Subject: Reception robot for our front desks

We run the front desks of clinics and office buildings. We need a self-driving reception robot: a figure with a head, fixed arms and a touch screen on its chest, which greets visitors, answers them and leads them to a room. We would take 300 a year. Factory cost should be near 4,000 dollars each, with tooling spread over three years.

It works indoors on hard floors and thin carpet. To pass our doors and lifts it may be 650 mm wide, 700 mm long and 1,700 mm tall. Two people must be able to lift it, so 65 kg at most. It goes at 1 m/s, climbs 1:12 ramps and crosses 5 mm door strips. One charge lasts eight hours at 24 V and 65 W on average.

Our software needs a 23.8 inch portrait display with four M4 holes on a 100 mm square. The picture must lie between 650 and 1,350 mm above the floor. Under a 30 N touch the robot must not rock, and the top of the glass may move 3 mm. People will lean on the screen's top edge or on a forearm with 150 N. A 60 N push on the side of the head, at ear height, must not topple it. The head should turn at least 40 degrees each way within a second.

It must use our present docks. Their contacts are 54 and 84 mm above the floor, and their infrared beacon is at 121 mm. Staff walking behind it need an emergency stop to ISO 13850.

The builder is a plastics and sheet-metal shop. Its moulds open in one straight line, without moving cores, and two fitters build each robot with hand tools. Wheels, sensors and battery must be changeable without taking the body apart.

The designer's answer:

## What visitors do to it

A 30 N touch at the top of the glass, 1.2 m up, tips the robot backward with about 33 Nm. A 60 N push at ear height, 1.43 m up, is 86 Nm sideways. A forearm takes 150 N slightly ahead of the front castors. Doors limit the base, so the weight must sit low. I budget 50 kg, or 490 N, and estimate the centre of mass 10 mm ahead of the base's centre and 365 mm up.

## Steady under a finger, gripping on a ramp

If drive wheels and castors are all rigid, the tyres hang at the foot of a ramp. With castors 235 mm ahead of the axle and 165 mm behind, a 1:12 kink leaves 235 × 165 / 400 / 12 = 8.1 mm under them. Sprung castors cure that, but then the screen rocks at every touch.

So four rigid castors hold the body level, and each drive wheel trails on a sprung arm that falls 9.5 mm and rises 5.6 mm. The coil spring is pressed 18 mm at 12.7 N/mm, which is 229 N. Through levers of 56 and 120 mm that puts 107 N on the tyre, and 136 N with the weight of wheel and arm. The front castors lift only at 490 N × 189 mm − 272 N × 149 mm = 52 Nm, so a touch does not rock the base.

The arms are milled aluminium on bronze bushes and 12 mm steel pins. Rubber buffers end both strokes.

## Drive without a gearbox

Gearmotors with belts would take width and need adjusting. Bought 5.5 inch hub motors have tyre, bearings and encoder in one unit. At 820 degrees a second the 70 mm radius gives 1.0 m/s.

I take 590 N here, for 60 kg with added ballast. A 1:12 ramp asks 49 N plus some 11 N of rolling drag, or 2.1 Nm a wheel against 5 Nm rated. A 5 mm strip under the 65 mm castors is harder: about 203 N on the front pair × tan 32° = 127 N, or 4.4 Nm a wheel. The tyres then need a friction of about 0.47.

## A steel spine under plastic

Shells that carry the screen would need thick walls and costly tools. A welded mast lets them be thin covers. Two 30 × 30 × 2 mm uprights have 58,800 mm⁴ together. The touch bends them about 0.6 mm at the screen's hanger, and 0.8 mm at the top of the glass. A 150 N lean on a forearm, with the screen's weight, makes 47 Nm at the foot, or 12 MPa. Stiffness sets the tube, not strength.

Below it lie an 8 mm steel bottom plate, a 5 mm steel deck for castors and springs, and a 5 mm aluminium deck for electronics. The heavy plate is deliberate, because it is ballast.

## Where the screen leans

An upright screen saves length, but a standing adult looks down on it. I lean it back 22 degrees with its centre at 968 mm. The picture then lies within 717 to 1,219 mm, and the lower edge reaches about 340 mm ahead of centre. More lean would eat the length limit.

Two 3 mm steel cheeks hook over the mast's hanger, so the fitters hang the screen before they bolt it. Sleeves through the plastic tray let the display's screws clamp metal on metal.

## A turning head with a cable through it

A servo directly under the head would block the cable. I set it 48 mm behind, with 24 and 40 teeth, and turn a hollow shaft with a 14 mm bore. A 1.5 kg head needs about 0.06 Nm to reach 60 degrees a second in 0.2 s; the drive is rated at 1.5 Nm. A 60 N push loads the upper of two 6805 bearings, 43 mm apart, with about 300 N. The working range is 45 degrees each way, with a pin in a slot as the end stop.

## Covers for 300 a year

Steel moulds would not pay back in three years at the price asked, and hand-laid glass fibre costs labour. The large covers (base, skirt, side panels, door) are vacuum formed from ABS over one-sided tools and trimmed on a router. They cannot have bosses, so sintered nylon blocks are bonded inside skirt, panels and door.

Torso, waist, arms, head and screen housing need bosses, and the halves of torso, waist and head need laps. They are moulded in ABS in aluminium tools. Body and limbs are split into halves that leave the tool sideways, with draft on bosses and wells. The bezel's edge holes would need moving cores, so they are drilled. Brackets are laser cut and bent, which needs no tool.

## A stop that is found from behind

A bare 22 mm button is small on a wide back. A red paddle, about 100 mm wide, covers it, with 15 mm of yellow all round. A sleeve on an acetal guide takes off-centre blows. The button cuts both wheel drives and the neck; the computers stay on.

## Power, dock and wires

Eight hours at 65 W is 520 Wh; a 24 V, 25 Ah pack holds 600 Wh. Two nickel-plated brass strips meet the dock's contacts, with the beacon's receiver behind a window at 121 mm. The screen's power and the stop circuit climb the right upright, data and the head's leads the left, tied every 140 mm. Computers, lidar, display, driver and sensors are bought with sockets.

## Building and servicing

The fitters build the base open, wire it, close it with the upper deck and bolt on the mast. Skirt, screen, waist, torso, arms and head follow. The arms are built up from the wrist, so that screw play takes up the tolerances.

With the bottom pan's eight screws out, castors, motors, lidar and base sensors come out downward. The battery slides out rearward behind the charge panel. A locked rear door gives access to the main switch and to a switch that frees the wheels.

## Check

- Size: met; about 575 mm wide, 630 long and 1,520 tall, within 650, 700 and 1,700.
- Mass: to be weighed. The budget is 50 kg; the pieces add up to about 55, and ballast makes it 60, still under 65.
- Speed: met, 1.0 m/s.
- Ramp: torque and droop suffice at its foot. At its crest the wheels want 8.1 mm of rise and have 5.6, so one pair of castors lifts slightly. The buffers over the axles must be 3 mm shorter, then tested.
- Door strips: to be tested for grip. Thin carpet: its drag must be measured against the motors' rated 2 × 5 / 0.07 = 143 N.
- Eight hours at 65 W: a new pack suffices, 600 Wh for 520. Below 520 / 600 = 87% of its capacity it falls short, so it must be changed by then or a larger one fitted; the average draw is to be tested.
- Display mount and picture height: met; four M4 on a 100 mm square, and 717 to 1,219 mm within 650 to 1,350.
- Touch: no rocking, met, 33 Nm against 52. Movement is estimated at 2 mm; to be tested.
- 150 N lean: no toppling, 150 N × 159 mm = 24 Nm at the hand against 490 N × 172 mm = 84 Nm; low stress in the steel; the plastic rim and wrist fixings are to be tested.
- Side push on the head: not shown at 50 kg with the head straight. 60 × 1,428 / 490 = 175 mm, plus some 16 mm for lean, against 201 mm to the tipping line is too close for an estimated centre of mass; 60 kg makes it 145 + 16 = 161 mm. Missed with the head turned about 30 degrees: the push then goes toward a front corner, where the tipping line is 172 mm off, less 15 for lean, and 490 × 157 / 1,428 = 54 N topples 50 kg. Steel added to the bottom plate must bring the finished robot to 60 kg, for 54 × 60 / 50 = 65 N, or about 61 N once the shorter buffers let it lean some 8 mm further, and a push test must confirm it.
- Head turn: met, 45 degrees each way; 40 degrees take 40 / 60 + 0.2 = 0.9 s with starting and stopping.
- Dock heights: met, strips at 54 and 84 mm, receiver at 121. The buyer must still tell us the docks' voltage, polarity and beacon code. Emergency stop: laid out to ISO 13850, to be assessed.
- Straight-opening moulds: drawn so; the toolmaker must check every face for undercuts. Hand tools: met once the shop has pressed in bearings, bushes and clinch nuts.
- Access for service: met for wheels, battery and the sensors in the base. The skirt's ultrasonic sensor is reached through a side panel's opening. Missed for camera, microphones and floor sensor, because the screen unit has to come off first. The bezel must be screwed on from the front, and the three leads made long enough to unplug there, so that it comes off with all three; the screw heads will show.
- Cost: not costed. Parts, labour and the tooling over 900 robots must be added up against 4,000 dollars before release. Formed covers, aluminium moulds and cut sheet serve it.

Weak spots: pushed forward at the head, a 50 kg robot goes over at about 56 N, the price of a narrow base; at 60 kg it takes 56 × 60 / 50 = 67 N. There is no holding brake. Unpowered on a ramp it creeps, so it must be parked on the level. The emergency stop can leave it on a ramp too, so before release both hub motors need power-off brakes with a hand release behind the rear door; their room and current have to be worked out. The model still lacks the added ballast, the shorter buffers, the bezel screwed on from the front with its longer leads, and these brakes.

design.py (build123d, millimetres) builds the pieces and their assembly, and ends with product, the parts list, where each made piece names the folder of its shop programs. Its other words: bodies: what moves as one, the first standing still; joins: how the copies of a body hold; joints: a tree, each at 0 in the pose drawn; stops: copies that meet at the end of a range; couples: gears, screws, belts and cables; rolls: how it runs on the floor; springs: their two ends; order: each copy with the way it comes from, and how far; show: about six seconds of the product at work; along: threaded on before the wire is fixed; carries: the load of its use; yearly: how many are made in a year; spec: the ratings, loads, sizes and flows of such a product; drives: what moves each axis; harnesses: wires and cables with their ends, holds and runs, cut to length. Part 1 of 4:

FILE: design.py
"""Reception robot with a portrait chest screen. It faces +x; its left side is at +y."""

import math
from bisect import bisect
from collections import namedtuple
from functools import cache

from build123d import *


# ---------------------------------------------------------------- sizes of the skin
# A skin is lofted through rows: (station, back, front, half width, place of the widest line,
# fullness in per cent, sideways place, slope). Tips close it; origin and tilt place its axis.
Skin = namedtuple("Skin", "rows tips origin tilt", defaults=(None, (0, 0, 0), 0))
WALL, SEAM, GLUE_LINE = 3, 0.4, 0.15
LIP, LIP_PLAY, SEAM_SCREW_INSET = 2.5, 0.2, 6  # moulded shells meet in a half lap
LIP_SHIFT = 6  # the lip's faces follow the skin this far from its crest, which gives them draft
CORNER, ROOT = WALL / 2, 0.8  # radii in the mouldings' inside corners, and at the roots of their bosses
SHUT_OFF = 5  # degrees by which a core leans where the cavity shuts on it
GATE_POCKET_D, GATE_POCKET_DEPTH = 10, 0.7  # room for the gate's vestige on the piece that lies opposite
HANDS = (("left", 1), ("right", -1))

FLOOR_GAP, BASE_R, BASE_CREASE, PAN_ROUND = 24, 287, 68, 42
PAN_SEAM = 1.2  # between the formed rims of pan and cover
PAN_HOLE_D, PAN_WASHER_D, PAN_WASHER_T = 6.6, 12, 1.6  # the pan floats on its screws until they are tight
HEM_Z, HEM_R, SHELF_Z = 136, 276.5, 106  # the lidar looks out between shelf and hem
SLOT_APEX, SLOT_END = 176, (46, 280)
DECK_OPENING_R, DECK_OPENING_FRONT, PAN_OPENING_R = 231, 112, 229
WINDOW_ANGLES, WINDOW_Z, WINDOW_D, WINDOW_H, WINDOW_R = (0, 45, -45, 135, -135), 54, 36, 6, 290
DROP_ANGLES, DROP_R, DROP_WINDOW = (12, -12, 54, -54), 256, (24, 12)  # a drop sensor on each side of each front castor
CHARGE_HALF, CHARGE_X, CHARGE_FACE = 100, -250, -289
STRIP_Z, STRIP_L, STRIP_W, DOCK_Z = (54, 84), 76, 10, 121
JACK_AT = (58, 69)

SKIRT_SEAM, WAIST_Z, WAIST_SLOPE = 20, 808, -0.35
SKIRT = Skin((
    (90, -292, 283, 287, SKIRT_SEAM, 0),
    (280, -229, 256, 243, SKIRT_SEAM, 0),
    (430, -178, 235, 209, SKIRT_SEAM, 0),
    (580, -136, 208, 179, SKIRT_SEAM, 0),
    (720, -112, 168, 153, SKIRT_SEAM, 0),
    (900, -99, 96, 123, SKIRT_SEAM, 0)))
TRIM = ((20, 771), (60, 761), (98, 720), (126, 647), (154, 526), (173, 397), (181, 294), (174, 247), (155, 227), (128, 222), (80, 220),
        (13, 219.5), (-45, 219.5), (-85, 220.5), (-108, 229), (-117, 262), (-96, 380), (-68, 520), (-52, 670), (-42, 725), (-18, 759))
# The edge of the side opening on the front (1) and rear (-1) half, as seen along x (y, z).
FLANKS = {1: ((150, 788), (141, 771), (129, 740), (123, 676), (129, 570), (140, 462), (158, 353), (175, 280),
              (192, 244), (211, 227), (228, 222), (246, 220.5), (254, 218.5), (275, 208)),
          -1: ((148, 788), (141, 771), (132, 734), (133, 699), (144, 626), (163, 517), (178, 409), (193, 302),
               (203, 265), (217, 231), (232, 221.5), (246, 220.5), (254, 218.5), (275, 206))}
PANEL = ((19, 738), (54, 727), (96, 681), (123, 608), (147, 500), (164, 384), (170, 301), (164, 258), (148, 241), (124, 237), (80, 235.5),
         (10, 235), (-40, 235), (-76, 236), (-95, 243), (-102, 270), (-82, 380), (-54, 520), (-37, 650), (-27, 698), (-8, 728))
DOOR = ((0, 642), (60, 636), (100, 604), (124, 530), (146, 400), (163, 285), (158, 248), (140, 233), (112, 230), (60, 229), (0, 229))
DOOR_GAP, LOCK_Z, SONAR_Z = 0.7, 587, 454
VENT_Z, VENT_HOLE_D, VENT_PITCH, VENT_RINGS = 532, 3, 5.5, 4
LAP = 12  # bonded overlap behind the skirt's openings
# A side panel hooks behind its trim at the front and at the sill, and one screw near its top keeps it there.
# Height, angle from the front, and the way to the trim's edge, turned forward from straight up
PANEL_SCREW = (669, 102, -80)
PANEL_HOOKS = ((600, 61.5, 80), (330, 55.5, 93), (256.6, 106, 180))
HOOK_FOOT, HOOK_REACH, HOOK_PLAY, ANCHOR_INSERT_L = 16, 10, 1, 6

WAIST = Skin((
    (WAIST_Z + 0.6, -103, 157, 140, 20, 0, 0, WAIST_SLOPE),
    (828, -92, 143, 126, 20, 0, 0, WAIST_SLOPE),
    (860, -72, 120, 102, 20, 0, 0, WAIST_SLOPE),
    (905, -62, 108, 89, 20, 0, 0, WAIST_SLOPE),
    (950, -59, 107, 85, 20, 0, 0, WAIST_SLOPE),
    (1004, -59, 107, 85, 20, 0, 0, WAIST_SLOPE)))
BELT_GAP, BELT_H, BELT_CORNER = 0.6, 16, 1  # the waist's lower band runs on from the skirt, up to a ledge
WAIST_SEAM_SCREWS = ((988, 0), (988, 180))  # station and angle from the front; inside the torso

CHEST_AT, CHEST_TILT = (0, 0, 1150), 30
TORSO = Skin((
    (-250, 103, 152, 40, 135, 7),
    (-195, 15, 233, 76, 152, 10),
    (-140, -63, 298, 103, 148, 10),
    (-85, -131, 313, 116, 113, 8),
    (-30, -177, 299, 135, 64, 7),
    (25, -203, 263, 158, 7, 7)), None, CHEST_AT, CHEST_TILT)
TORSO_SEAM_SCREWS = ((-172, 0), (-140, 180), (-16, 180))  # under the belly and under the back shield
# Where the torso's edges run into its seam: station, angle from the front, the way off the piece, and the relief's height
TORSO_CORNERS = ((-185, 0, -1, 32), (-163.5, 0, 1, 30), (-214, 180, -1, 12), (-6.5, 180, 1, 22))
YOKE = Skin((
    (-180, -198, 291, 162, -27, 10),
    (-100, -195, 256, 160, -19, 8),
    (-20, -193, 236, 156, -5, 7),
    (60, -190, 225, 141, 13, 7),
    (130, -188, 221, 110, 35, 4)), None, CHEST_AT, CHEST_TILT)
# Lines on the chest as seen from the side (x, z): the collar's face, the lapel's edge, the torso's lower edge.
COLLAR_LINE = ((-260, 1328), (-120, 1304), (-73, 1289), (-20, 1266), (25, 1240), (68, 1198), (97, 1140),
               (128, 1060), (152, 980), (162, 900), (160, 760))
LAPEL_LINE = ((-280, 1241), (-200, 1241), (-162, 1241), (-128, 1235), (-71, 1204), (3, 1159), (72, 1108),
              (106, 1062), (120, 1008), (124, 951), (130, 910), (150, 880), (190, 864), (300, 860))
BELLY_LINE = ((-300, 900), (-120, 925), (-70, 935), (-30, 950), (0, 957), (45, 926), (85, 893), (120, 866), (180, 845), (320, 820))
COLLAR_T, COLLAR_END, NECK_HOLE = 2.5, 126, 66
YOKE_GATE = (4, 0, 1250.5)  # on the yoke's crest, under the collar
SHIELD = ((111, 1246), (98, 1165), (78, 1065), (56, 1005), (28, 989), (0, 987))
SHIELD_T, STOP_Z, STOP_CAP, STOP_CAP_T = 2.2, 1160, ((0, 1230), (-60, 1126), (60, 1126)), 5
STOP_TRAVEL, STOP_GAP, STOP_CAP_R = 4, 13, 12
SHIELD_HOLE, SHIELD_WELL_D = 44, 8.5  # for the paddle's sleeve and the screws' heads
BACKPLATE_T, BACKPLATE_BORDER, BACKPLATE_HOLE = 1.2, 15, SHIELD_HOLE + 2  # the yellow ground round the red paddle, to ISO 13850
BACKPLATE_SPIGOT_AT, BACKPLATE_KEY_D = 18, 6  # its spigots' ends, from the stop flange, and their bore for a hex key
BACKPLATE_FACE = SHIELD_T + GLUE_LINE + BACKPLATE_T
SCOOP_D, SCOOP_DEPTH = 26, 3  # behind the paddle's flanks; latched, they leave 12 for a fingertip
HATCH_Z, HATCH_D = 1150, 140  # behind the shield, for the neck drive and the stop button

NECK_X = -52
NECK_FOOT = (131, 119)  # the flare ends in a land, at this length and width
NECK = Skin((
    (1264, -80, 80, 78, 0, 0, 0, -0.42),
    (1279, -63, 63, 62, 0, 0, 0, -0.42),
    (1294, -52.5, 52.5, 52, 0, 0, 0, -0.4),
    (1312, -48.5, 48.5, 48.5, 0, 0, 0, -0.33),
    (1334, -47.5, 47.5, 47.5, 0, 0, 0, -0.2),
    (1356, -46.5, 46.5, 46.5, 0, 0, 0, -0.05)), None, (NECK_X, 0, 0))

HEAD = Skin((
    (1315, -50, 65, 64, 10, 7),
    (1350, -105, 80, 97, -14, 8),
    (1400, -137, 87, 109, -37, 8),
    (1455, -155, 79, 105, -51, 8),
    (1500, -134, 45, 73, -49, 8)), (1300, 1519))
VISOR = ((0, 1488), (35, 1484), (57, 1471), (68, 1440), (70, 1400), (65, 1357), (53, 1331), (29, 1322), (0, 1320))
VISOR_GATE_FLAT = 0.5  # off its lowest edge, as room for the gate's vestige
FACE_SEAM = ((20, 1540), (34, 1495), (44, 1450), (44, 1417), (41, 1398), (31, 1385), (20, 1372), (20, 1353), (29, 1327), (33, 1305), (34, 1280))
FACE_GAP = 0.6
EAR_AT, EAR_R, EAR_FLOOR = (-54, 1428), 34, 89.5
HEAD_SEAM = 0.8  # the halves seat on the bracket's bent ears, and their lap takes up its width

ARM = Skin((
    (880, 45, 107, 17, 76, 6, 259),
    (950, -3, 110, 29, 53, 5, 256),
    (1030, -42, 87, 30, 22, 4, 242),
    (1110, -70, 52, 31, -9, 4, 217),
    (1170, -81, 10, 26, -35, 5, 191)), (849, 1198))
ARM_PAD = ((-15, 1135), (11, 1124), (43, 1085), (73, 1021), (94, 955), (96, 908), (76, 885), (52, 897), (24, 946),
           (-8, 1007), (-33, 1064), (-36, 1114))
FOREARM = Skin((
    (0, -51, 28, 21, -12, 4, 208),
    (70, -60, 47, 31, -6, 4, 203),
    (150, -57, 53, 33, -2, 4, 200),
    (222, -47, 50, 26, 2, 4, 197),
    (284, -24, 33, 14, 4, 4, 192)), (-35, 313), (65, 0, 878), 122)
FOREARM_INSET = ((-17, 29), (-40, 33), (-49, 60), (-51, 105), (-44, 160), (-27, 188), (-1, 194), (21, 177), (31, 136), (27, 76), (11, 35))
SHOULDER_AT, SHOULDER_D, SHOULDER_Y, SHOULDER_BLEND = (-30, 1133), 76, 154, 10
TORSO_GATE, ARM_GATE = ((SHOULDER_AT[0], SHOULDER_Y, SHOULDER_AT[1] + up) for up in (6, -6))  # on the shoulder's faces
ELBOW_AT, ELBOW_D, ELBOW_Y, ELBOW_GAP = (76, 892), 42, 231.5, 3
ARM_SCREWS = ((-4, 1100), (66, 930))  # under the pad
FOREARM_SCREWS, FOREARM_GATE = ((-12, 65), (-6, 165)), (148, 233.7, 831.5)  # under the inset

SCREEN_AT, SCREEN_LEAN = (233, 0, 968), 22
SCREEN_W, SCREEN_L, SCREEN_R, BEZEL_DEPTH, SCREEN_DEPTH, SCREEN_WALL = 352, 590, 22, 16, 52, 2.5
GLASS_W, GLASS_L, CAMERA_UP = 304, 544, 284
FLOOR_EYE_D, FLOOR_EYE_Z = 6, -10.5  # in the bezel's lower wall; it sees the floor 440 ahead of the front castors

# ---------------------------------------------------------------- sizes of the inside
PLATE_Z, PLATE_T, PLATE_R = FLOOR_GAP + WALL, 8, 243
LOWER_Z, LOWER_T, LOWER_R = 88, 5, 276
UPPER_Z, UPPER_T, UPPER_R = 160, 5, 255
PLATE_TOP, LOWER_TOP, UPPER_TOP = PLATE_Z + PLATE_T, LOWER_Z + LOWER_T, UPPER_Z + UPPER_T
# It stands on four swivel castors, as far out as the pan has room for them. Each drive wheel trails on a swing arm,
# whose spring presses it on the floor with a quarter of the robot's weight; it falls 9.5 and rises 5.6.
WHEEL_R, WHEEL_W, WHEEL_X, WHEEL_Y, WHEEL_ROOM = 70, 45, -30, 225, 5
AXLE_D, AXLE_FLATS, AXLE_END = 16, 14, WHEEL_Y - 70
CASTER_R, CASTER_TRAIL, CASTER_PITCH, CASTER_ROOM, CASTER_PLATE_T = 32.5, 16, 46, 52, 2.5
FRONT_CASTER, REAR_CASTER = (205, 101), (-195, 120)
SWING_Y, SWING_W, SWING_TAIL, SWING_ROOM, SWING_CORNER = WHEEL_Y - 48, 36, WHEEL_X - 27, 4, 7
SWING_BELLY, SWING_BACK, SWING_HEAD = 55, 73, 96  # heights of the arm's underside, of its top, and of its top over the axle
PIVOT_X, PIVOT_Z, PIVOT_D, PIVOT_BOSS, BUSH_D, BUSH_L, BUSH_FLANGE = 90, 56, 12, 13, 16, 12, 2
PIVOT_END_PLAY = 0.7
PIVOT_L, CLEVIS_L, CLEVIS_T, CLEVIS_EYE = SWING_W + 2 * BUSH_FLANGE + PIVOT_END_PLAY, 50, 5, 6.2
SPRING_X, SPRING_POCKET, SEAT_D, SEAT_T = 34, 4, 26, 3
BRIDGE_X, BRIDGE_Z, BRIDGE_L, BRIDGE_W, BRIDGE_T = -7, 117, 126, 40, 4
BUFFER_D, BUFFER_L, DROOP, BUMP = 15, 15, 4.5, 2.7  # the arm's swing to its buffers, in degrees
# The battery slides out of its tray rearward once the charge panel and its stop are off.
BATTERY_X, BATTERY_L, BATTERY_W, BATTERY_H, BATTERY_PLAY = -120, 190, 130, 95, 0.5
BATTERY_STOP_X, BATTERY_STOP_T, PAD_T, PAD_SQUEEZED, TRAY_T = BATTERY_X - BATTERY_L / 2, 3, 6, 4, 1.5
BATTERY_Z, TRAY_H, TRAY_W = PLATE_TOP + TRAY_T, 70, BATTERY_W + 2 * (BATTERY_PLAY + TRAY_T)
TRAY_FRONT = BATTERY_X + BATTERY_L / 2 + PAD_SQUEEZED + TRAY_T
LIDAR_X, LIDAR_D, LIDAR_NOTCH = 222, 76, (36, 28)  # the notch in the deck passes its plug, and two fingers to pull it
MAST_X, MAST_Y, TUBE, BEAM_TUBE, TUBE_WALL, FOOT_X, FOOT_T = -2.5, 42.5, 30, 25, 2, -5, 6
WAIST_PLATE_Z, NECK_PLATE_Z, NECK_PLATE_T, BRACKET_T = 720, 1205, 4, 3
NECK_PLATE_TOP, MAST_Z = NECK_PLATE_Z + NECK_PLATE_T, UPPER_TOP + FOOT_T
LIP_X, STOP_FLANGE_X, NECK_PLATE_HALF = 14, -130, 61
GUIDE_D, GUIDE_BORE, GUIDE_L, GUIDE_FLOOR = 36, 30, 34, 2
PLUNGER_D, PLUNGER_L, PLUNGER_SCREW_AT, INSERT_D, INSERT_L = 20, 40, 35, 5, 4
BUTTON_X = STOP_FLANGE_X - GUIDE_FLOOR
BUTTON_HOLE, BUTTON_NOTCH_W, BUTTON_NOTCH_TO = 22.3, 3.2, 13  # IEC 60947-5-1 mounting hole with its key notch
PRONG_Y, PRONG_W, PRONG_T = 19.6, 10, 2.6  # the paddle's two prongs, which run in slots of the neck plate
HOUSING_H, HOUSING_FLANGE, SHAFT_Z, HEAD_FLOOR_Z, FACE_FLANGE_X = 50, 6, 1184, 1378, 42
MODULE, GEAR_TEETH, PINION_TEETH, GEAR_W, HEAD_RANGE, PIN_R = 1.5, 40, 24, 10, 45, 22
SERVO_X = NECK_X - MODULE * (GEAR_TEETH + PINION_TEETH) / 2
VESA_UP, VESA = 80, 100  # VESA MIS-D 100, M4
DISPLAY_FRONT, DISPLAY_BACK, SCREEN_PLATE_T, GASKET_T = -4.5, -20.5, 4, 3
WRIST_Y, WRIST_UP, WRIST_BACK, WRIST_PITCH = 165, -182, 22, 16  # a bar behind the screen carries both forearms
CHEEK_Z, CHEEK_H, CHEEK_PLAY, HOOK_H = 990, 80, 1.5, 6
HANGER_X, HANGER_T, HANGER_H = MAST_X + TUBE / 2, 5, 68
BOARD_T, STANDOFF_H, SCREEN_STANDOFF_H, MOUNT_SLEEVE_D = 1.6, 10, 22, 9


def paired(*points):
    """Each point on the left, and its twin on the right."""
    return [(x, side * y) for x, y in points for side in (1, -1)]


def corners(dx, dy, at=(0, 0)):
    return [(at[0] + i * dx / 2, at[1] + j * dy / 2) for i in (1, -1) for j in (1, -1)]


def around(r, angles, at=(0, 0)):
    return [(at[0] + r * math.cos(math.radians(a)), at[1] + r * math.sin(math.radians(a))) for a in angles]


def shifted(points, *places):
    return [(at[0] + x, at[1] + y) for at in places for x, y in points]


def swung(points, angles):
    """The points, turned about the robot's axis by each angle."""
    return [tuple(Vector(p).rotate(Axis.Z, angle))[:2] for angle in angles for p in points]


CASTERS, AXLE_PLACES, PIVOT_PLACES = paired(FRONT_CASTER, REAR_CASTER), paired((WHEEL_X, SWING_Y)), paired((PIVOT_X, SWING_Y))
CASTER_HOLES = corners(CASTER_PITCH, CASTER_PITCH)
SPRING_PLACES, BRIDGES, BRIDGE_HOLES = paired((SPRING_X, SWING_Y)), paired((BRIDGE_X, SWING_Y)), corners(BRIDGE_L + 22, 22)
MAST_POSTS, REAR_POSTS, OUTER_SPACERS = corners(90, 180, (FOOT_X, 0)), paired((-150, 77)), paired((58, 214), (-105, 180))
SPACERS = MAST_POSTS + REAR_POSTS + OUTER_SPACERS
COVER_POSTS = paired((130, 36), (-125, 212))
PAN_SCREWS = paired(*around(236, (46, 74, 121, 170)))
CAP_SCREWS, CLEVIS_SCREWS, CLEVIS_PINS, PIN_D, PIN_L = corners(28, 20), corners(34, 20), around(18, (0, 180)), 3.5, 8
STRAP_SCREWS = corners(24, 164, (BATTERY_X, 0))
BATTERY_STOP_SCREWS = paired((BATTERY_STOP_X - 16, 30))
FUSE_Z, FUSE_HOLES = PLATE_TOP + 27, ((19, 0), (-19, 0))  # the main fuse sits on the battery's stop
LIDAR_PLATE_SCREWS, LIDAR_SCREWS = paired((LIDAR_X - 10, 50)), corners(40, 40)
RANGE_HOLES, DROP_HOLES, SENSOR_EAR_T, SENSOR_STANDOFF_H = paired((269, 19)), paired((DROP_R, 19)), 3, 25
SENSOR_SCREWS, DROP_SCREWS = swung(RANGE_HOLES, WINDOW_ANGLES), swung(DROP_HOLES, DROP_ANGLES)
SKIRT_SCREWS = paired((112, 194), (-72, 218))  # under the side openings, through which the driver comes straight down
TOP_SCREWS = ((120, 0), (-70, 0))
CHARGE_TAB_X, CHARGE_SCREWS = -268, ((78, 69), (-78, 69))
WAIST_SCREWS = ((MAST_X, 972), (MAST_X, 992))
CHEEK_BOLTS = corners(19, 39, (0, CHEEK_Z + 29.5))
CLINCH = {4: (5.4, 7.9, 2), 6: (8.7, 11, 4)}  # self-clinching nuts: shank, body, height
SHOULDER_SCREWS = around(21.5, (0, 90, 180, 270), SHOULDER_AT)
ELBOW_SCREWS = around(10, (90, 270), ELBOW_AT)
YOKE_SCREWS = ((26, 50), (26, -50))
HOUSING_SCREWS, SHAFT_SCREWS, HORN_SCREWS = around(29, (45, 135, 225, 315)), around(10.5, (45, 135, 225, 315)), around(7, (0, 180))
SERVO_SCREWS, SHIELD_SCREWS = ((0, -26), (0, 41)), ((34, STOP_Z - 20), (-34, STOP_Z - 20))
HOUSING_PINS, SERVO_SPIGOT = around(29, (90, 270)), 26
EAR_SCREWS, HEAD_SCREWS = ((0, 16), (0, -16)), corners(30, 35)
FACE_SCREWS, FACE_BOARD_Z, FACE_BOARD_HOLES = corners(152, 28, (0, 1412)), 1405, corners(90, 44, (0, 17))
BEZEL_SIDE_SCREWS = [(side * 165, up) for side in (1, -1) for up in (-270, -90, 90, 270)]
BEZEL_END_SCREWS = corners(96, 568)  # they hold the bezel's top and bottom rails
BEZEL_SCREWS = BEZEL_SIDE_SCREWS + BEZEL_END_SCREWS
DISPLAY_RIB_L, DISPLAY_RIB_T = 14, 1.7  # a rib at each bezel screw backs the display against its gasket
VESA_SCREWS, BAR_SCREWS = corners(VESA, VESA, (0, VESA_UP)), corners(236, 18, (0, WRIST_UP))
SPEAKERS, SPEAKER_PITCH, SCREEN_FAN, FAN_PITCH = ((70, -232), (-70, -232)), 84, (0, -110), 32
MIC_HOLES, MIC_HOLE_D = (-52.5, -17.5, 17.5, 52.5), 3

# Units on the upper deck, and the holes that hold them
DRIVER_AT, DRIVER_HOLES = (172, 0), corners(70, 140)
COMPUTER_AT, COMPUTER_HOLES = (20, 176), corners(132, 80)
SWITCH_AT, SWITCH_H, SWITCH_T, SWITCH_HOLES = (-50, -160), 70, 2, ((12, -31), (-12, -31))  # behind the locked door
PUSH_AT, TOGGLE_BUSH = (-34, 0), 12  # the push switch stands on the mast's foot, facing that door
CONTACTOR_AT, CONTACTOR_HOLES = (45, -170), ((0, 30), (0, -30))
POWER_AT, CONTROL_AT, BOARD_L, BOARD_W = (-153, -58), (-153, 58), 120, 108
BOARD_HOLES = corners(BOARD_L - 10, BOARD_W - 10)
BRAKE_AT, BRAKE_L, BRAKE_W = (93, 0), 50, 156
BRAKE_HOLES = corners(BRAKE_L - 10, BRAKE_W - 10)
MOTOR_GROMMETS, REAR_GROMMETS, FRONT_GROMMET = paired((35, 42)), paired((-122, 134)), (88, 98)
GROMMETS, GROMMET_D = [*MOTOR_GROMMETS, *REAR_GROMMETS, FRONT_GROMMET], 30
MIDDLE_GROMMET, MOTOR_LEAD_ANGLE, HAND_HOLE_X, HAND_HOLE = (48, 0), 120, 56, (136, 156)  # the motors' plugs hang over the hand hole
LOWER_GROMMETS = [MIDDLE_GROMMET, *paired((-155, 195)), FRONT_GROMMET]
MOTOR_PLUGS, MOTOR_TIES = (paired(*around(r, [MOTOR_LEAD_ANGLE], MIDDLE_GROMMET)) for r in (62, 116))
# Bridges for cable ties: x, y, and the bundle's angle
LOWER_TIES = {"front": (150, 30, 0), "front left": (118, 160, 60), "front right": (118, -160, 120),
              "cross left": (100, 50, 90), "cross right": (105, -60, 90), "lidar": (120, 0, 0),
              "charging": (-200, -81, 0), "dock": (-200, 81, 0), "range left": (-140, 156, 110), "range right": (-130, -156, 60),
              "rear right": (-4, -45, 90), "rear left": (-4, 45, 90), "battery": (-146, -104, -20),
              **{f"motor {hand}": (*at, side * MOTOR_LEAD_ANGLE) for (hand, side), at in zip(HANDS, MOTOR_TIES)}}
UPPER_TIES = {"switch": (-100, -166, 0), "bus": (-20, -120, 0), "driver": (125, -112, 0), "can": (158, 88, 0), "sensors": (-20, 115, 0),
              "supply": (-84, 24, 90), "navigation": (-84, 134, 90)}
HEAD_TIE, TIE_HOLE = (-8, 0, 0), 6
CHEEK_TIE_X, CHEEK_TIE_Z = 62, 1006
TABLET_HOLES, SCREEN_PLATE_BACK = corners(70, 130, (0, VESA_UP)), DISPLAY_BACK - SCREEN_PLATE_T
UNIT_SCREWS = shifted(DRIVER_HOLES, DRIVER_AT) + shifted(COMPUTER_HOLES, COMPUTER_AT) + shifted(SWITCH_HOLES, SWITCH_AT)
UNIT_SCREWS += shifted(CONTACTOR_HOLES, CONTACTOR_AT)
PUSH_SCREWS = shifted(swung(SWITCH_HOLES, [-90]), PUSH_AT)
BOARD_POSTS = shifted(BOARD_HOLES, POWER_AT, CONTROL_AT) + shifted(BRAKE_HOLES, BRAKE_AT)

# ---------------------------------------------------------------- planes and features
UP = (Align.CENTER, Align.CENTER, Align.MIN)
DOWN = (Align.CENTER, Align.CENTER, Align.MAX)
CUT, KEEP = Mode.SUBTRACT, Mode.INTERSECT
X, Y, Z = Vector(1, 0, 0), Vector(0, 1, 0), Vector(0, 0, 1)
SCREEN = Plane(SCREEN_AT, x_dir=Y, z_dir=X.rotate(Axis.Y, -SCREEN_LEAN))
CHEST = Plane(Pos(CHEST_AT) * Rot(0, CHEST_TILT, 0))
LIP_AT = CHEST.to_local_coords(Vector(LIP_X, 0, NECK_PLATE_Z - NECK_PLATE_T)).Z + 2 * NECK_PLATE_T  # the yoke's seat


def fair(xs, ys):
    """A batten through the points: a natural cubic that runs on straight past its ends."""
    h = [b - a for a, b in zip(xs, xs[1:])]
    rise = [(b - a) / step for a, b, step in zip(ys, ys[1:], h)]
    bend = [0.0] * len(xs)
    for _ in range(30):
        for i in range(1, len(h)):
            bend[i] = (6 * (rise[i] - rise[i - 1]) - h[i - 1] * bend[i - 1] - h[i] * bend[i + 1]) / (2 * (h[i - 1] + h[i]))

    def at(x):
        i = min(max(bisect(xs, x) - 1, 0), len(h) - 1)
        t = min(max(x - xs[i], 0), h[i])
        start, jerk = rise[i] - h[i] * (2 * bend[i] + bend[i + 1]) / 6, (bend[i + 1] - bend[i]) / h[i]
        slope = start + bend[i] * t + jerk * t**2 / 2
        return ys[i] + start * t + bend[i] * t**2 / 2 + jerk * t**3 / 6 + slope * (x - xs[i] - t)

    return at


def frame(skin):
    return Plane(Pos(skin.origin) * Rot(0, skin.tilt, 0))


def taper(skin, z):
    """How far a closed skin has narrowed toward its tips."""
    return math.sqrt(max(1 - ((2 * z - sum(skin.tips)) / (skin.tips[1] - skin.tips[0])) ** 2, 0)) if skin.tips else 1


@cache
def battens(skin):
    table = []
    for row in skin.rows:
        z, back, front, half, widest, full, side, slope = (*row, 0, 0)[:8]
        q = taper(skin, z)
        table.append((widest, (front - back) / 2 / q, ((front + back) / 2 - widest) / q**2, half / q, full / 100, side, slope))
    return [fair([row[0] for row in skin.rows], column) for column in zip(*table)]


def skin_point(skin, z, turn, inset=0):
    """The point at station z, turned from the front, that lies inset under the skin; in the skin's frame."""
    widest, depth, egg, half, full, side, slope = (batten(z) for batten in battens(skin))
    swell = taper(skin, z) * (1 + full * math.sin(2 * turn) ** 2)
    x = widest + depth * swell * math.cos(turn) + egg * (swell * math.cos(turn)) ** 2
    point = Vector(x, side + half * swell * math.sin(turn), z + slope * x)
    if inset:
        across = skin_point(skin, z, turn + 0.001) - skin_point(skin, z, turn - 0.001)
        along = skin_point(skin, z + 0.001, turn) - skin_point(skin, z - 0.001, turn)
        point -= across.normalized().cross(along.normalized()).normalized() * inset
    return point


@cache
def body(skin, inset=0):
    """The solid within a skin, or the room inset under it."""
    count = 24 if skin.tips else 14
    if skin.tips:
        middle, reach = sum(skin.tips) / 2, (skin.tips[1] - skin.tips[0]) / 2
        stations = [middle - reach * math.cos(0.04 + (math.pi - 0.08) * k / count) for k in range(count + 1)]
    else:
        low, high = skin.rows[0][0] - inset, skin.rows[-1][0] + inset
        stations = [low + (high - low) * k / count for k in range(count + 1)]
    sections = []
    for z in stations:
        points = [skin_point(skin, z, math.radians(11.25 * k - 90), inset) for k in range(32)]
        if z in (stations[0], stations[-1]):
            slope = battens(skin)[-1](z)
            level = sum(p.Z - slope * p.X for p in points) / len(points)
            points = [Vector(p.X, p.Y, level + slope * p.X) for p in points]
        points = [frame(skin).from_local_coords(p) for p in points]
        sections.append(Wire(Edge.make_spline(points, periodic=True, parameters=list(range(33)))))
    return Solid.make_loft(sections)


def slab(x=(-700, 700), y=(-700, 700), z=(-700, 1700), on=Plane.XY):
    """A block between limits."""
    corner = on.from_local_coords((min(x), min(y), min(z)))
    return Solid.make_box(*(max(v) - min(v) for v in (x, y, z)), Plane(corner, on.x_dir, on.z_dir))


def peg(at, way, d, length, draft=0):
    """A round pin from a point along a way, which widens by its draft."""
    plane = Plane(Vector(at), z_dir=way)
    if draft:
        return Solid.make_cone(d / 2, d / 2 + length * math.tan(math.radians(draft)), length, plane)
    return Solid.make_cylinder(d / 2, length, plane)


def well(at, way, d, length, draft, radius=CORNER):
    """A peg with a rounded foot: the room in a moulded well."""
    plain = peg(at, way, d, length, draft)
    return plain.fillet(radius, plain.edges().filter_by(GeomType.CIRCLE).sort_by_distance(at)[:1])


def gate_pocket(at, way):
    return peg(Vector(at) + way * GATE_POCKET_DEPTH, -way, GATE_POCKET_D, WALL)


def curve(points, shift=0, closed=False):
    """A spline through points of a view, shifted to the left of its run."""
    line = Edge.make_spline([Vector(p) for p in points * (3 if closed else 1) + points[:closed]])
    if not shift and not closed:
        return line
    line = line.trim(1 / 3, 2 / 3) if closed else line
    count = round(line.length / 8)
    steps = [k / count for k in range(count + (not closed))]
    return Edge.make_spline([line @ t + Z.cross(line % t) * shift for t in steps], periodic=closed)


def whole(half):
    """A symmetric outline from its half, which runs from the top centre to the bottom centre."""
    return (*half, *((-u, v) for u, v in half[-2:0:-1]))


def patch(points, plane, start, end, grow=0):
    """The prism over a clockwise outline."""
    outline = curve(points, grow, closed=True)
    count = len(points) if outline.length > 1000 else 4
    face = plane.offset(start) * Face(Wire([outline.trim(k / count, (k + 1) / count) for k in range(count)]))
    return Solid.extrude(face, plane.z_dir * (end - start))


def behind(line, drop=0, draft=0):
    """All that lies below and behind a line of the side view; with draft, it grows toward the left."""
    edge = curve(line, -drop)
    a, b = edge @ 0, edge @ 1
    rest = Wire.make_polygon([b, (b.X, 700), (-400, 700), (-400, a.Y), a], close=False)
    left = (Y + (X + Z) * math.tan(math.radians(draft))) * 400
    return Solid.extrude(Plane(left, X, -Y) * Face(Wire([edge, *rest.edges()])), left * -2)


def inboard(skin):
    """All that lies on the body's side of a limb's widest line."""
    stations = [skin.tips[0] - 150 + k * (skin.tips[1] - skin.tips[0] + 300) / 40 for k in range(41)]
    edge = Edge.make_spline([Vector(-300, battens(skin)[5](z), z) for z in stations])
    a, b = edge @ 0, edge @ 1
    rest = Wire.make_polygon([b, (-300, 0, b.Z), (-300, 0, a.Z), a], close=False)
    return frame(skin) * Solid.extrude(Face(Wire([edge, *rest.edges()])), X * 600)


def moulding(outside, room):
    """A moulded piece: its outside less the room of the core."""
    with BuildPart() as piece:
        add(outside)
        add(room, mode=CUT)
    return piece.part


def other_hand(part):
    return mirror(part, Plane.XZ)


Bend = namedtuple("Bend", "start end angle radius")  # the flange lies to the right of the line from start to end
K_FACTOR = 0.38


def allowance(t, radius, angle=90):
    return math.radians(abs(angle)) * (radius + K_FACTOR * t)


def setback(t, radius):
    """How far the middle of a square bend lies, in the flat, from the outer face of its flange."""
    return radius + t - allowance(t, radius) / 2


def folded(flat, t, bends=()):
    """Sheet metal: the flat blank, bent along each line in turn, outer flanges first."""
    sheet = Solid.extrude(flat.face(), Z * t)
    for start, end, angle, radius in bends:
        along = Vector(end) - Vector(start)
        out, zone = along.normalized().cross(Z), allowance(t, radius, angle)
        root = Plane(Vector(start) - out * zone / 2, x_dir=out, z_dir=Z)
        hinge = Axis(root.origin + Z * (t + radius if angle > 0 else -radius), along * -angle)
        leaf = (sheet & slab((0, 700), on=root)).solids().sort_by_distance(Vector(start) + along / 2)[0]
        flange = (leaf & slab((zone, 700), on=root)).translate(-out * zone).rotate(hinge, abs(angle))
        section = Face(Wire.make_polygon([root.origin, root.origin + along, root.origin + along + Z * t, root.origin + Z * t]))
        with BuildPart() as bent:
            add(sheet)
            add(leaf, mode=CUT)
            add([Solid.revolve(section, abs(angle), hinge), flange])
        sheet = bent.part
    return sheet


def holes(points, d):
    """Round holes in the open sketch."""
    with Locations(*points):
        Circle(d / 2, mode=CUT)


# ---------------------------------------------------------------- base covers, vacuum formed
@cache
def pan_body(inset):
    with BuildPart() as pan:
        with BuildSketch(Plane.XZ) as section:
            Polygon((0, FLOOR_GAP + inset), (BASE_R - 4 - inset, FLOOR_GAP + inset), (BASE_R - inset, BASE_CREASE), (0, BASE_CREASE), align=None)
            fillet(section.vertices().group_by(Axis.Y)[0].sort_by(Axis.X)[-1], PAN_ROUND - inset)
        revolve()
    return pan.part


@cache
def cover_body(inset):
    with BuildPart() as cover:
        with BuildSketch(Plane.XZ) as section:
            with BuildLine():
                wall = RadiusArc((BASE_R - inset, BASE_CREASE), (HEM_R - 0.78 * inset, HEM_Z - inset), -(340 - inset))
                Polyline(wall @ 1, (0, HEM_Z - inset), (0, BASE_CREASE), wall @ 0)
            make_face()
            fillet(section.vertices().group_by(Axis.Y)[-1].sort_by(Axis.X)[-1], 3.8 - 0.8 * inset)
        revolve()
    return cover.part


def lidar_bay(inset):
    """The step in the base cover through which the lidar sees 245 degrees."""
    sweep = (SLOT_APEX - SLOT_END[0]) / SLOT_END[1]
    with BuildPart() as bay:
        for z, lean in ((SHELF_Z - inset, 1), (HEM_Z + 10, -1.5)):
            with BuildSketch(Plane.XY.offset(z)) as plan:
                apex = SLOT_APEX + lean - 1.1 * inset
                Polygon((apex, 0), (apex - 320 * sweep, -320), (320, -320), (320, 320), (apex - 320 * sweep, 320), align=None)
                fillet(plan.vertices().sort_by_distance((apex, 0))[0], 60 - inset)
        loft()
    return bay.part


def pan_opening():
    with BuildSketch() as opening:
        Circle(PAN_OPENING_R)
        with Locations(*CASTERS):
            Circle(CASTER_ROOM)
        with Locations((WHEEL_X, 0)):
            RectangleRounded(2 * (WHEEL_R + WHEEL_ROOM), 2 * (WHEEL_Y + WHEEL_ROOM) + WHEEL_W, 10)
    return opening.sketch


def drop_windows():
    with BuildSketch() as windows:
        for angle in DROP_ANGLES:
            with PolarLocations(DROP_R, 1, angle):
                SlotOverall(*DROP_WINDOW, rotation=90)
    return windows.sketch


def cover_opening():
    with BuildSketch() as opening:
        Circle(DECK_OPENING_R)
        Polygon((DECK_OPENING_FRONT, -100), (DECK_OPENING_FRONT, 100), (20, 300), (-300, 300), (-300, -300), (20, -300), align=None, mode=KEEP)
        fillet(opening.vertices(), 12)
        with Locations((WHEEL_X, 0)):
            RectangleRounded(100, 2 * (WHEEL_Y + WHEEL_ROOM) + WHEEL_W, 10)
    return opening.sketch


def charge_notch():
    with BuildSketch() as notch:
        with Locations((CHARGE_X - 40, 0)):
            RectangleRounded(80, 2 * CHARGE_HALF, 9)
    return notch.sketch


def make_base_pan():
    with BuildPart() as pan:
        add(pan_body(0))
        add(pan_body(WALL), mode=CUT)
        extrude(pan_opening(), BASE_CREASE, mode=CUT)
        extrude(charge_notch(), HEM_Z, mode=CUT)
        add([peg((x, y, WINDOW_Z - WINDOW_H / 2), Z, WINDOW_D, WINDOW_H) for x, y in around(WINDOW_R, WINDOW_ANGLES)], mode=CUT)
        extrude(drop_windows(), WINDOW_Z, mode=CUT)
        add([peg((x, y, 0), Z, PAN_HOLE_D, PLATE_TOP) for x, y in PAN_SCREWS], mode=CUT)
        add(slab(z=(BASE_CREASE - PAN_SEAM, HEM_Z)), mode=CUT)
    return pan.part


def make_base_cover():
    with BuildPart() as cover:
        add(cover_body(0))
        add(lidar_bay(0), mode=CUT)
        fillet(cover.edges(Select.NEW), 2.6)
        add(cover_body(WALL) - lidar_bay(WALL), mode=CUT)
        extrude(cover_opening(), UPPER_Z, mode=CUT)
        extrude(charge_notch(), UPPER_Z, mode=CUT)
        add(peg((LIDAR_X, 0, 0), Z, LIDAR_D + 4, UPPER_Z), mode=CUT)
        add([peg((x, y, 0), Z, 5, UPPER_Z) for x, y in COVER_POSTS], mode=CUT)
    return cover.part


def charge_pad(inset):
    with BuildPart() as pad:
        with BuildSketch(Plane.YZ.offset(CHARGE_FACE + inset)):
            with Locations((0, 73)):
                RectangleRounded(180 - 2 * inset, 64 - 2 * inset, 8 - inset)
        extrude(amount=50, taper=-2)
        if inset:
            fillet(pad.edges().group_by(Axis.X)[0], CORNER)
    return pad.part


@cache
def charge_panel_form():
    roof = Plane((CHARGE_X, 0, HEM_Z), x_dir=Y, z_dir=Z.rotate(Axis.Y, -1))
    with BuildPart() as outside:
        add([pan_body(0), cover_body(0) - slab(z=(0, 50), on=roof)])
        add(charge_pad(0))
        fillet(outside.edges(Select.NEW), CORNER)
        add(slab((-300, CHARGE_X), (SEAM - CHARGE_HALF, CHARGE_HALF - SEAM)), mode=KEEP)
        with BuildSketch(Plane.YZ.offset(-300)):
            with Locations((0, DOCK_Z)):
                SlotOverall(170, 7)
            with Locations(*[(side * (STRIP_L - 0.8) / 2, z) for z in STRIP_Z for side in (1, -1)]):
                Rectangle(2.6, STRIP_W + 0.4)
            with Locations(JACK_AT):
                Circle(4.1)
        extrude(amount=42, mode=CUT)
        for y, z in CHARGE_SCREWS:
            add([peg((CHARGE_TAB_X - WALL, y, z), -X, 8.5, 25, 1), peg((CHARGE_TAB_X + 1, y, z), -X, 5, 6)], mode=CUT)
    with BuildPart() as room:
        add([pan_body(WALL), cover_body(WALL) - slab(z=(-WALL, 50), on=roof), charge_pad(WALL), slab((CHARGE_X - 7, 300), z=(-100, 300))])
        add([peg((CHARGE_TAB_X, y, z), -X, 12.6, 20, 1) for y, z in CHARGE_SCREWS], mode=CUT)
        fillet(room.edges(Select.NEW), ROOT)
    return outside.part, room.part


def make_charge_panel():
    return moulding(*charge_panel_form())


def make_dock_window():
    """Clear resin with a black dye that passes infrared; the docking receiver is taped to its flat back."""
    with BuildPart() as window:
        with BuildSketch(Plane.YZ.offset(-300)):
            with Locations((0, DOCK_Z)):
                SlotOverall(169.8, 6.8)
        extrude(amount=38)
        add(cover_body(0), mode=KEEP)
    return window.part


# ---------------------------------------------------------------- skirt, vacuum formed
SKIRT_TOP = Plane((0, 0, WAIST_Z), x_dir=(1, 0, WAIST_SLOPE), z_dir=(-WAIST_SLOPE, 0, 1))
LINING = WALL + GLUE_LINE


@cache
def skirt_wall(inset=0):
    return body(SKIRT, inset) - body(SKIRT, inset + WALL)


def side_patch(outline, grow=0):
    return patch(outline, Plane.XZ, -400, -60, grow)


def door_patch(grow):
    return patch(whole(DOOR), Plane.YZ, -400, -20, grow)


def flank_opening(way, side):
    with BuildSketch(Plane.YZ.offset(SKIRT_SEAM)) as opening:
        with BuildLine():
            edge = Spline(*[(side * y, z) for y, z in FLANKS[way]], mode=Mode.PRIVATE).edge()
            add([edge.trim(k / 12, (k + 1) / 12) for k in range(12)])
            Polyline(edge @ 1, (side * 330, (edge @ 1).Y), (side * 330, (edge @ 0).Y), edge @ 0)
        make_face()
    return opening.sketch


def skirt_half(way):
    with BuildPart() as half:
        add(skirt_wall())
        add(slab((SKIRT_SEAM + way * SEAM, way * 400), z=(HEM_Z + SEAM, 1000)), mode=KEEP)
        add(slab(z=(0, 300), on=SKIRT_TOP), mode=CUT)
        for side in (1, -1):
            extrude(flank_opening(way, side), 300, dir=X * way, mode=CUT)
    return half.part


def sonar_hole(play=0):
    with BuildSketch(Plane.YZ.offset(214)) as hole:
        with Locations((0, SONAR_Z)):
            RectangleRounded(46 - play, 22 - play, 8)
    return hole.sketch


def make_skirt_front():
    with BuildPart() as skirt:
        add(skirt_half(1))
        extrude(sonar_hole(), 40, mode=CUT)
    return skirt.part


def make_skirt_rear():
    with BuildPart() as skirt:
        add(skirt_half(-1))
        add(door_patch(0), mode=CUT)
    return skirt.part


@cache
def make_side_trim_left():
    """The dark frame in the groove round the side panel. It is bonded to the skirt's rear half, and the front half laps over it."""
    with BuildPart() as trim:
        add(skirt_wall(LINING))
        add(side_patch(TRIM, LAP), mode=KEEP)
        add(side_patch(PANEL, -LAP), mode=CUT)
    return trim.part


def make_side_trim_right():
    return other_hand(make_side_trim_left())


def panel_seat(z, angle, heading, side=1):
    """On the skirt's skin, with z outward and x toward the trim."""
    at, under, above = (skin_point(SKIRT, z + dz, math.radians(side * angle), inset) for dz, inset in ((0, 0), (0, 1), (0.001, 0)))
    return Plane(Plane(at, x_dir=above - at, z_dir=at - under).location * Rot(0, 0, side * heading))


@cache
def make_side_panel_left():
    seat = panel_seat(*PANEL_SCREW)
    with BuildPart() as panel:
        add(skirt_wall())
        add(side_patch(PANEL), mode=KEEP)
        add(peg(seat.offset(1).origin, -seat.z_dir, 4.5, WALL + 2), mode=CUT)
    return panel.part


def make_side_panel_right():
    return other_hand(make_side_panel_left())


def make_panel_hook():
    """Its foot is bonded inside the panel and stands against the trim's edge; its tongue has a lead-in and lies behind the trim."""
    heel, tip, face, back = HOOK_FOOT / 2, HOOK_FOOT / 2 + HOOK_REACH, -WALL - HOOK_PLAY, -2 * WALL - HOOK_PLAY
    with BuildPart() as hook:
        with BuildSketch(Plane.XZ):
            Polygon((-heel, 0), (-heel, back), (tip, back), (tip, face - 1.5), (tip - 2.5, face), (heel, face), (heel, 0), align=None)
        extrude(amount=heel, both=True)
    return hook.part


@cache
def make_panel_anchor_left():
    """Bonded behind the trim. Its boss comes up to the panel and holds the insert for the screw."""
    seat = panel_seat(*PANEL_SCREW)
    with BuildPart() as anchor:
        add(slab((-8, 40), (-15, 15), (-30, 0), seat))
        add(body(SKIRT, 2 * LINING), mode=KEEP)
        add(body(SKIRT, 14), mode=CUT)
        add(peg(seat.offset(-LINING).origin, -seat.z_dir, 12, 8))
        add(peg(seat.origin, -seat.z_dir, INSERT_D, 20), mode=CUT)
    return anchor.part


def make_panel_anchor_right():
    return other_hand(make_panel_anchor_left())


LOCK_AT = skin_point(SKIRT, LOCK_Z, math.pi)
LOCK = Plane(LOCK_AT, x_dir=-Y, z_dir=LOCK_AT - skin_point(SKIRT, LOCK_Z, math.pi, 1))
LOCK_L, LOCK_FLATS = 16, 10.6  # M12 cam lock
LINTEL = LOCK.to_local_coords(skin_point(SKIRT, DOOR[0][1] - LAP, math.pi, LINING + WALL)).Y


def lock_hole():
    """Its straight sides hold the lock's flats."""
    with BuildSketch(Plane(LOCK.offset(-WALL / 2).origin - X * 10, x_dir=Z, z_dir=X)) as hole:
        SlotOverall(15, LOCK_FLATS + 0.4)
    return Solid.extrude(hole.sketch.face(), X * 20)


def vent_holes():
    """The round grille under the lock, as (y, z)."""
    rings = [around(k * VENT_PITCH, range(0, 360, 60 // k), (0, VENT_Z)) for k in range(1, VENT_RINGS + 1)]
    return sum(rings, [(0, VENT_Z)])


def make_door():
    with BuildPart() as door:
        add(skirt_wall())
        add(door_patch(-DOOR_GAP), mode=KEEP)
        add(lock_hole(), mode=CUT)
        add([peg((-100, y, z), -X, VENT_HOLE_D, 100) for y, z in vent_holes()], mode=CUT)
    return door.part


def make_door_frame():
    with BuildPart() as ledge:
        add(skirt_wall(LINING))
        add(door_patch(LAP), mode=KEEP)
        add(door_patch(-LAP), mode=CUT)
    return ledge.part


def make_door_keeper():
    """A flat with a ramp at each end, behind the frame's lintel, onto which the lock's cam turns."""
    land = 0.1 - LOCK_L
    with BuildPart() as keeper:
        with BuildSketch(Plane(LOCK.from_local_coords((0, LINTEL + 17, 0)), LOCK.x_dir, -LOCK.y_dir)):
            Polygon((-20, 0), (-20, land + 2.5), (-8, land), (8, land), (20, land + 2.5), (20, 0), align=None)
        extrude(amount=16)
        add(body(SKIRT, 2 * LINING), mode=KEEP)
    return keeper.part


def make_door_tongue():
    """Hooks behind the frame's sill; the lock holds the door's top."""
    sill = DOOR[-1][1] + LAP
    with BuildPart() as tongue:
        add(slab((-300, -100), (-25, 25), (sill - 3, sill + 22)))
        add(body(SKIRT, LINING), mode=KEEP)
        add(body(SKIRT, 10), mode=CUT)
        add(slab((-300, -100), (-30, 30), (sill - 20, sill + 0.1)) - body(SKIRT, LINING + WALL + DOOR_GAP), mode=CUT)
    return tongue.part

def skirt_block(x, y, z):
    """A foot with a gusseted pad that is bonded inside the skirt."""
    radial = Plane((x, y, z), x_dir=(x, y, 0), z_dir=Z)
    with BuildPart() as block:
        add(slab((8, 70), (-15, 15), (0, 26), radial) - body(SKIRT, LINING + WALL))
        add(slab((-8, 70), (-15, 15), (0, 4), radial))
        with BuildSketch(*[Plane(radial.from_local_coords((0, side, 0)), radial.x_dir, -radial.y_dir) for side in (15, -12.5)]):
            Polygon((-8, 4), (70, 4), (70, 26), (26, 26), align=None)
        extrude(amount=2.5)
        add(body(SKIRT, LINING), mode=KEEP)
        add(peg((x, y, z), Z, 5.5, 4), mode=CUT)
    return block.part


def make_front_block_left():
    return skirt_block(*SKIRT_SCREWS[0], UPPER_TOP)


def make_front_block_right():
    return other_hand(make_front_block_left())


def make_rear_block_left():
    return skirt_block(*SKIRT_SCREWS[2], UPPER_TOP)


def make_rear_block_right():
    return other_hand(make_rear_block_left())


def make_top_block_front():
    return skirt_block(*TOP_SCREWS[0], WAIST_PLATE_Z + BRACKET_T)


def make_top_block_rear():
    return skirt_block(*TOP_SCREWS[1], WAIST_PLATE_Z + BRACKET_T)


def waist_tongue(way):
    """Bonded inside the skirt's top edge, it backs the waist's rim; its legs straddle the top block."""
    with BuildPart() as tongue:
        add(slab((way * 60, way * 220), (-45, 45), (-20, 12), SKIRT_TOP))
        add(slab(y=(-17, 17), z=(-30, 1), on=SKIRT_TOP), mode=CUT)
        add(body(SKIRT, LINING), mode=KEEP)
        add(body(SKIRT, 14), mode=CUT)
        add(slab((way * 50, way * 230), (-50, 50), (-1, 20), SKIRT_TOP) - body(WAIST, WALL + 0.7), mode=CUT)
    return tongue.part


def make_waist_tongue_front():
    return waist_tongue(1)


def make_waist_tongue_rear():
    return waist_tongue(-1)


def make_sonar_bezel():
    with BuildPart() as bezel:
        with BuildSketch(Plane.YZ.offset(214)):
            with Locations((0, SONAR_Z)):
                RectangleRounded(51, 26, 10)
        extrude(amount=40)
        add(body(SKIRT, -GLUE_LINE), mode=CUT)
        extrude(sonar_hole(0.4), 40)
        add(body(SKIRT, -2), mode=KEEP)
        add([peg((200, y, SONAR_Z), X, 16.3, 60) for y in (11, -11)], mode=CUT)
    return bezel.part


# ---------------------------------------------------------------- waist, torso and neck, moulded
def middle_seam(skin, side, gap=LIP_PLAY):
    """The room beyond the seam; both halves are drawn on the left. The left one has a lip, and the right one a rebate for it."""
    beyond, lap = slab(y=(-700, gap / 2)), slab(y=(-LIP, LIP + gap))
    if side > 0:
        outer, inner = (body(skin, inset).translate(Y * way * LIP_SHIFT) for inset, way in ((WALL / 2, 1), (WALL - 0.3, -1)))
        return beyond - ((outer & lap) - inner)
    return beyond + (body(skin, (WALL - LIP_PLAY) / 2) & lap)


def seam_joints(skin, places, side=1):
    """Where the halves are screwed together, just past the lip."""
    return [frame(skin).from_local_coords(skin_point(skin, z, math.radians(angle), SEAM_SCREW_INSET)) - Y * side * WALL for z, angle in places]


def seamed(skin, outside, room, places, side):
    """A half's form with its seam: screw wells on the right, and on the left bosses that are cored out from behind."""
    joints = seam_joints(skin, places, side)
    boss, bore, floor, hole = (7.6, 4.6, 12, 2.4) if side > 0 else (10.2, 6.6, 2.5, 3.3)
    with BuildPart() as shell:
        add(outside)
        add([peg(at + Y * floor, Y, bore, 70 - floor, 0.5) for at in joints], mode=CUT)
    with BuildPart() as core:
        add([room, middle_seam(skin, side)])
        add([peg(at, Y, boss, 72, 0.5) for at in joints], mode=CUT)
        add([peg(at, Y, hole, floor + 1, -0.5) for at in joints])
    return shell.part, core.part


def belt(inset):
    """Its ledge falls a degree outward, for draft."""
    ledge = Plane(SKIRT_TOP.location * Pos(0, 0, BELT_H - inset) * Rot(-1, 0, 0))
    with BuildPart() as band:
        add(body(SKIRT, inset) & slab(z=(BELT_GAP - inset, 50), on=SKIRT_TOP))
        add(slab(z=(0, 100), on=ledge), mode=CUT)
        if inset:
            fillet(band.edges(Select.NEW), BELT_CORNER)
        add(body(WAIST, inset) & slab(z=(-BELT_CORNER / 2, 400), on=ledge))
        if not inset:
            fillet(band.edges(Select.NEW), BELT_CORNER)
    return band.part


@cache
def waist_shell():
    seat = MAST_Y + TUBE / 2
    with BuildPart() as outside:
        add(belt(0))
        for x, z in WAIST_SCREWS:
            add([peg((x, seat + 2.5, z), Y, 9, 50, 1), peg((x, seat - 1, z), Y, 5, 5)], mode=CUT)
    with BuildPart() as room:
        add(belt(WALL))
        add([peg((x, seat, z), Y, 13, 50, 1) for x, z in WAIST_SCREWS], mode=CUT)
        fillet(room.edges(Select.NEW), ROOT)
    return outside.part, room.part


@cache
def waist_form(side):
    return seamed(WAIST, *waist_shell(), WAIST_SEAM_SCREWS, side)


def make_waist_left():
    return moulding(*waist_form(1))


def make_waist_right():
    return other_hand(moulding(*waist_form(-1)))


def blended(skin, inset, stub):
    """A shell with the shoulder's stub blended into it."""
    with BuildPart() as shell:
        add(body(skin, inset))
        add(stub)
        fillet(shell.edges(Select.NEW), SHOULDER_BLEND + inset)
    return shell.part


def hatch():
    """The left half. Its centre lies beyond the seam, so that its rim meets the seam at a lean."""
    past = HATCH_D / 2 * math.tan(math.radians(SHUT_OFF))
    with BuildPart() as opening:
        with BuildSketch(Plane((-200, -past, HATCH_Z), x_dir=Y, z_dir=X)):
            Ellipse(HATCH_D / 2 + past, HATCH_D / 2)
        extrude(amount=100)
    return opening.part


def corner_relief(station, angle, way, height):
    """Thins a corner of the torso from inside. The skin runs along the pull there, and the core needs a face that leans."""
    at, under, ahead = (CHEST.from_local_coords(skin_point(TORSO, station + step, math.radians(angle), inset))
                        for step, inset in ((0, 0.6), (0, 12), (way, 0.6)))
    run = (ahead - at).normalized() * 45
    with BuildPart() as relief:
        with BuildSketch(Plane((at + under + run) / 2 - Y * WALL, x_dir=run, z_dir=Y)):
            Rectangle(run.length, (under - at).length)
        extrude(amount=height + WALL, taper=SHUT_OFF)
    return relief.part


@cache
def torso_shell():
    x, z = SHOULDER_AT
    with BuildPart() as outside:
        add(blended(TORSO, 0, peg((x, SHOULDER_Y, z), -Y, 66, 50, 3)))
        add(behind(LAPEL_LINE, SEAM), mode=KEEP)
        add(behind(BELLY_LINE, 1, draft=0.8), mode=CUT)
        add([peg((u, SHOULDER_Y + 1, v), -Y, 6.5, 6) for u, v in SHOULDER_SCREWS], mode=CUT)
        add([hatch(), gate_pocket(ARM_GATE, -Y)], mode=CUT)
    with BuildPart() as room:
        add(blended(TORSO, WALL, peg((x, SHOULDER_Y - WALL, z), -Y, 60, 50, 3)))
        add([corner_relief(*corner) for corner in TORSO_CORNERS])
    return outside.part, room.part


@cache
def torso_form(side):
    return seamed(TORSO, *torso_shell(), TORSO_SEAM_SCREWS, side)


def make_torso_left():
    return moulding(*torso_form(1))


def make_torso_right():
    return other_hand(moulding(*torso_form(-1)))


@cache
def back_shield_form():
    with BuildPart() as outside:
        with BuildSketch(Plane.YZ.offset(-220)):
            with BuildLine():
                edge = Spline(*SHIELD, *[(-y, z) for y, z in SHIELD[-2::-1]])
                Line(edge @ 1, edge @ 0)
            make_face()
            holes([(0, STOP_Z)], SHIELD_HOLE)
        extrude(amount=180, dir=X)
        add(body(TORSO, -SHIELD_T), mode=KEEP)
        add(behind(LAPEL_LINE, 1), mode=KEEP)
        for y, z in SHIELD_SCREWS:
            add([peg((STOP_FLANGE_X - WALL, y, z), -X, SHIELD_WELL_D, 30, 1), peg((STOP_FLANGE_X + 1, y, z), -X, 5.5, 6)], mode=CUT)
    with BuildPart() as room:
        add(body(TORSO, -GLUE_LINE))
        add([peg((STOP_FLANGE_X, y, z), -X, 12, 30, 1) for y, z in SHIELD_SCREWS], mode=CUT)
    return outside.part, room.part


def make_back_shield():
    return moulding(*back_shield_form())


def paddle_outline():
    with BuildSketch() as outline:
        Polygon(*STOP_CAP, align=None)
        fillet(outline.vertices(), STOP_CAP_R)
    return outline.sketch


def make_stop_backplate():
    """The emergency stop's yellow ground. Two hollow spigots locate it in the shield's wells, and keep the screws there captive."""
    with BuildPart() as plate:
        with BuildSketch(Plane.YZ.offset(-220)):
            add(paddle_outline())
            offset(amount=BACKPLATE_BORDER)
            holes([(0, STOP_Z)], BACKPLATE_HOLE)
        extrude(amount=120)
        add(body(TORSO, -SHIELD_T - GLUE_LINE), mode=CUT)
        with BuildSketch(Plane.YZ.offset(STOP_FLANGE_X - BACKPLATE_SPIGOT_AT)):
            with Locations(*SHIELD_SCREWS):
                Circle(SHIELD_WELL_D / 2)
        extrude(amount=-30)
        chamfer(plate.faces().filter_by(Plane.YZ).group_by(Axis.X)[-1].edges(), 0.4)
        add([peg((STOP_FLANGE_X, y, z), -X, BACKPLATE_KEY_D, 60) for y, z in SHIELD_SCREWS], mode=CUT)
        add(body(TORSO, -BACKPLATE_FACE), mode=KEEP)
    return plate.part


def make_stop_cap():
    """The red triangular paddle: struck to stop, pulled by its two scoops to release.

    Its sleeve on the guide takes a blow at a corner, and its prongs in the neck plate take a twist."""
    def from_flange(gap, d, length):
        return peg((STOP_FLANGE_X - gap, 0, STOP_Z), -X, d, length)

    key_way = Vector(BUTTON_X - PLUNGER_SCREW_AT, 0, STOP_Z)
    with BuildPart() as cap:
        with BuildSketch(Plane.YZ.offset(-220)):
            add(paddle_outline())
        extrude(amount=120)
        add(body(TORSO, -BACKPLATE_FACE - STOP_GAP), mode=CUT)
        for corner in STOP_CAP[1:]:
            y, z, _ = (Vector(corner) + Vector(STOP_CAP[0])) / 2
            add(peg((-220, y, z), X, SCOOP_D, 120) & body(TORSO, -BACKPLATE_FACE - STOP_GAP - SCOOP_DEPTH), mode=CUT)
        add(from_flange(STOP_TRAVEL + 1, GUIDE_D + 5, 60))
        with BuildSketch(Plane.XY.offset(STOP_Z)) as prongs:
            with Locations(*paired((STOP_FLANGE_X + NECK_PLATE_T + 1 - 35, PRONG_Y))):
                Rectangle(70, PRONG_T)
            chamfer(prongs.vertices().group_by(Axis.X)[-1], 0.8)
        extrude(amount=PRONG_W / 2, both=True)
        add(from_flange(0, GUIDE_D + 0.4, GUIDE_L + STOP_TRAVEL + 0.5), mode=CUT)
        add(from_flange(20, GUIDE_BORE - 1, 45))
        add(from_flange(GUIDE_FLOOR, PLUNGER_D + 0.2, PLUNGER_L), mode=CUT)
        add([peg(key_way, Y, INSERT_D, GUIDE_BORE / 2), peg(key_way + Y * GUIDE_BORE / 2, Y, INSERT_D + 1, 40)], mode=CUT)
        add(body(TORSO, -BACKPLATE_FACE - STOP_GAP - STOP_CAP_T), mode=KEEP)
    return cap.part


def neck_hole():
    return peg(Vector(NECK_X, 0, 1279) - CHEST.z_dir * 30, CHEST.z_dir, NECK_HOLE, 80, 1)


@cache
def yoke_shell():
    """Its outside, its room, and the room's edges that are rounded."""
    seats = [CHEST.from_local_coords((x, y, LIP_AT)) for x, y in YOKE_SCREWS]
    with BuildPart() as outside:
        add(body(YOKE))
        add(behind(COLLAR_LINE, COLLAR_T), mode=KEEP)
        add(neck_hole(), mode=CUT)
        with BuildSketch(CHEST.offset(-130)):
            with Locations((174, 0)):
                RectangleRounded(80, 62, 5)  # way for the screen's cheeks
        extrude(amount=200, taper=-1, mode=CUT)
        for seat in seats:
            add([well(seat + CHEST.z_dir * WALL, CHEST.z_dir, 14, 50, 2), peg(seat - CHEST.z_dir, CHEST.z_dir, 5, 6)], mode=CUT)
    with BuildPart() as room:
        add(body(YOKE, WALL))
        add(behind(COLLAR_LINE, COLLAR_T + WALL), mode=KEEP)
        creases = room.edges(Select.NEW)
        add([peg(seat, CHEST.z_dir, 19, 50, 2) for seat in seats], mode=CUT)
        creases += room.edges(Select.NEW)
    return outside.part, room.part, creases


def yoke_form():
    outside, room, creases = yoke_shell()
    return outside, room.fillet(CORNER, creases) + behind(LAPEL_LINE)


def make_yoke():
    outside, room, creases = yoke_shell()
    with BuildPart() as yoke:
        add(moulding(outside, room))
        fillet([yoke.edges().sort_by(lambda edge: (edge.center() - crease.center()).length)[0] for crease in creases], CORNER)
        add(behind(LAPEL_LINE), mode=CUT)
    return yoke.part
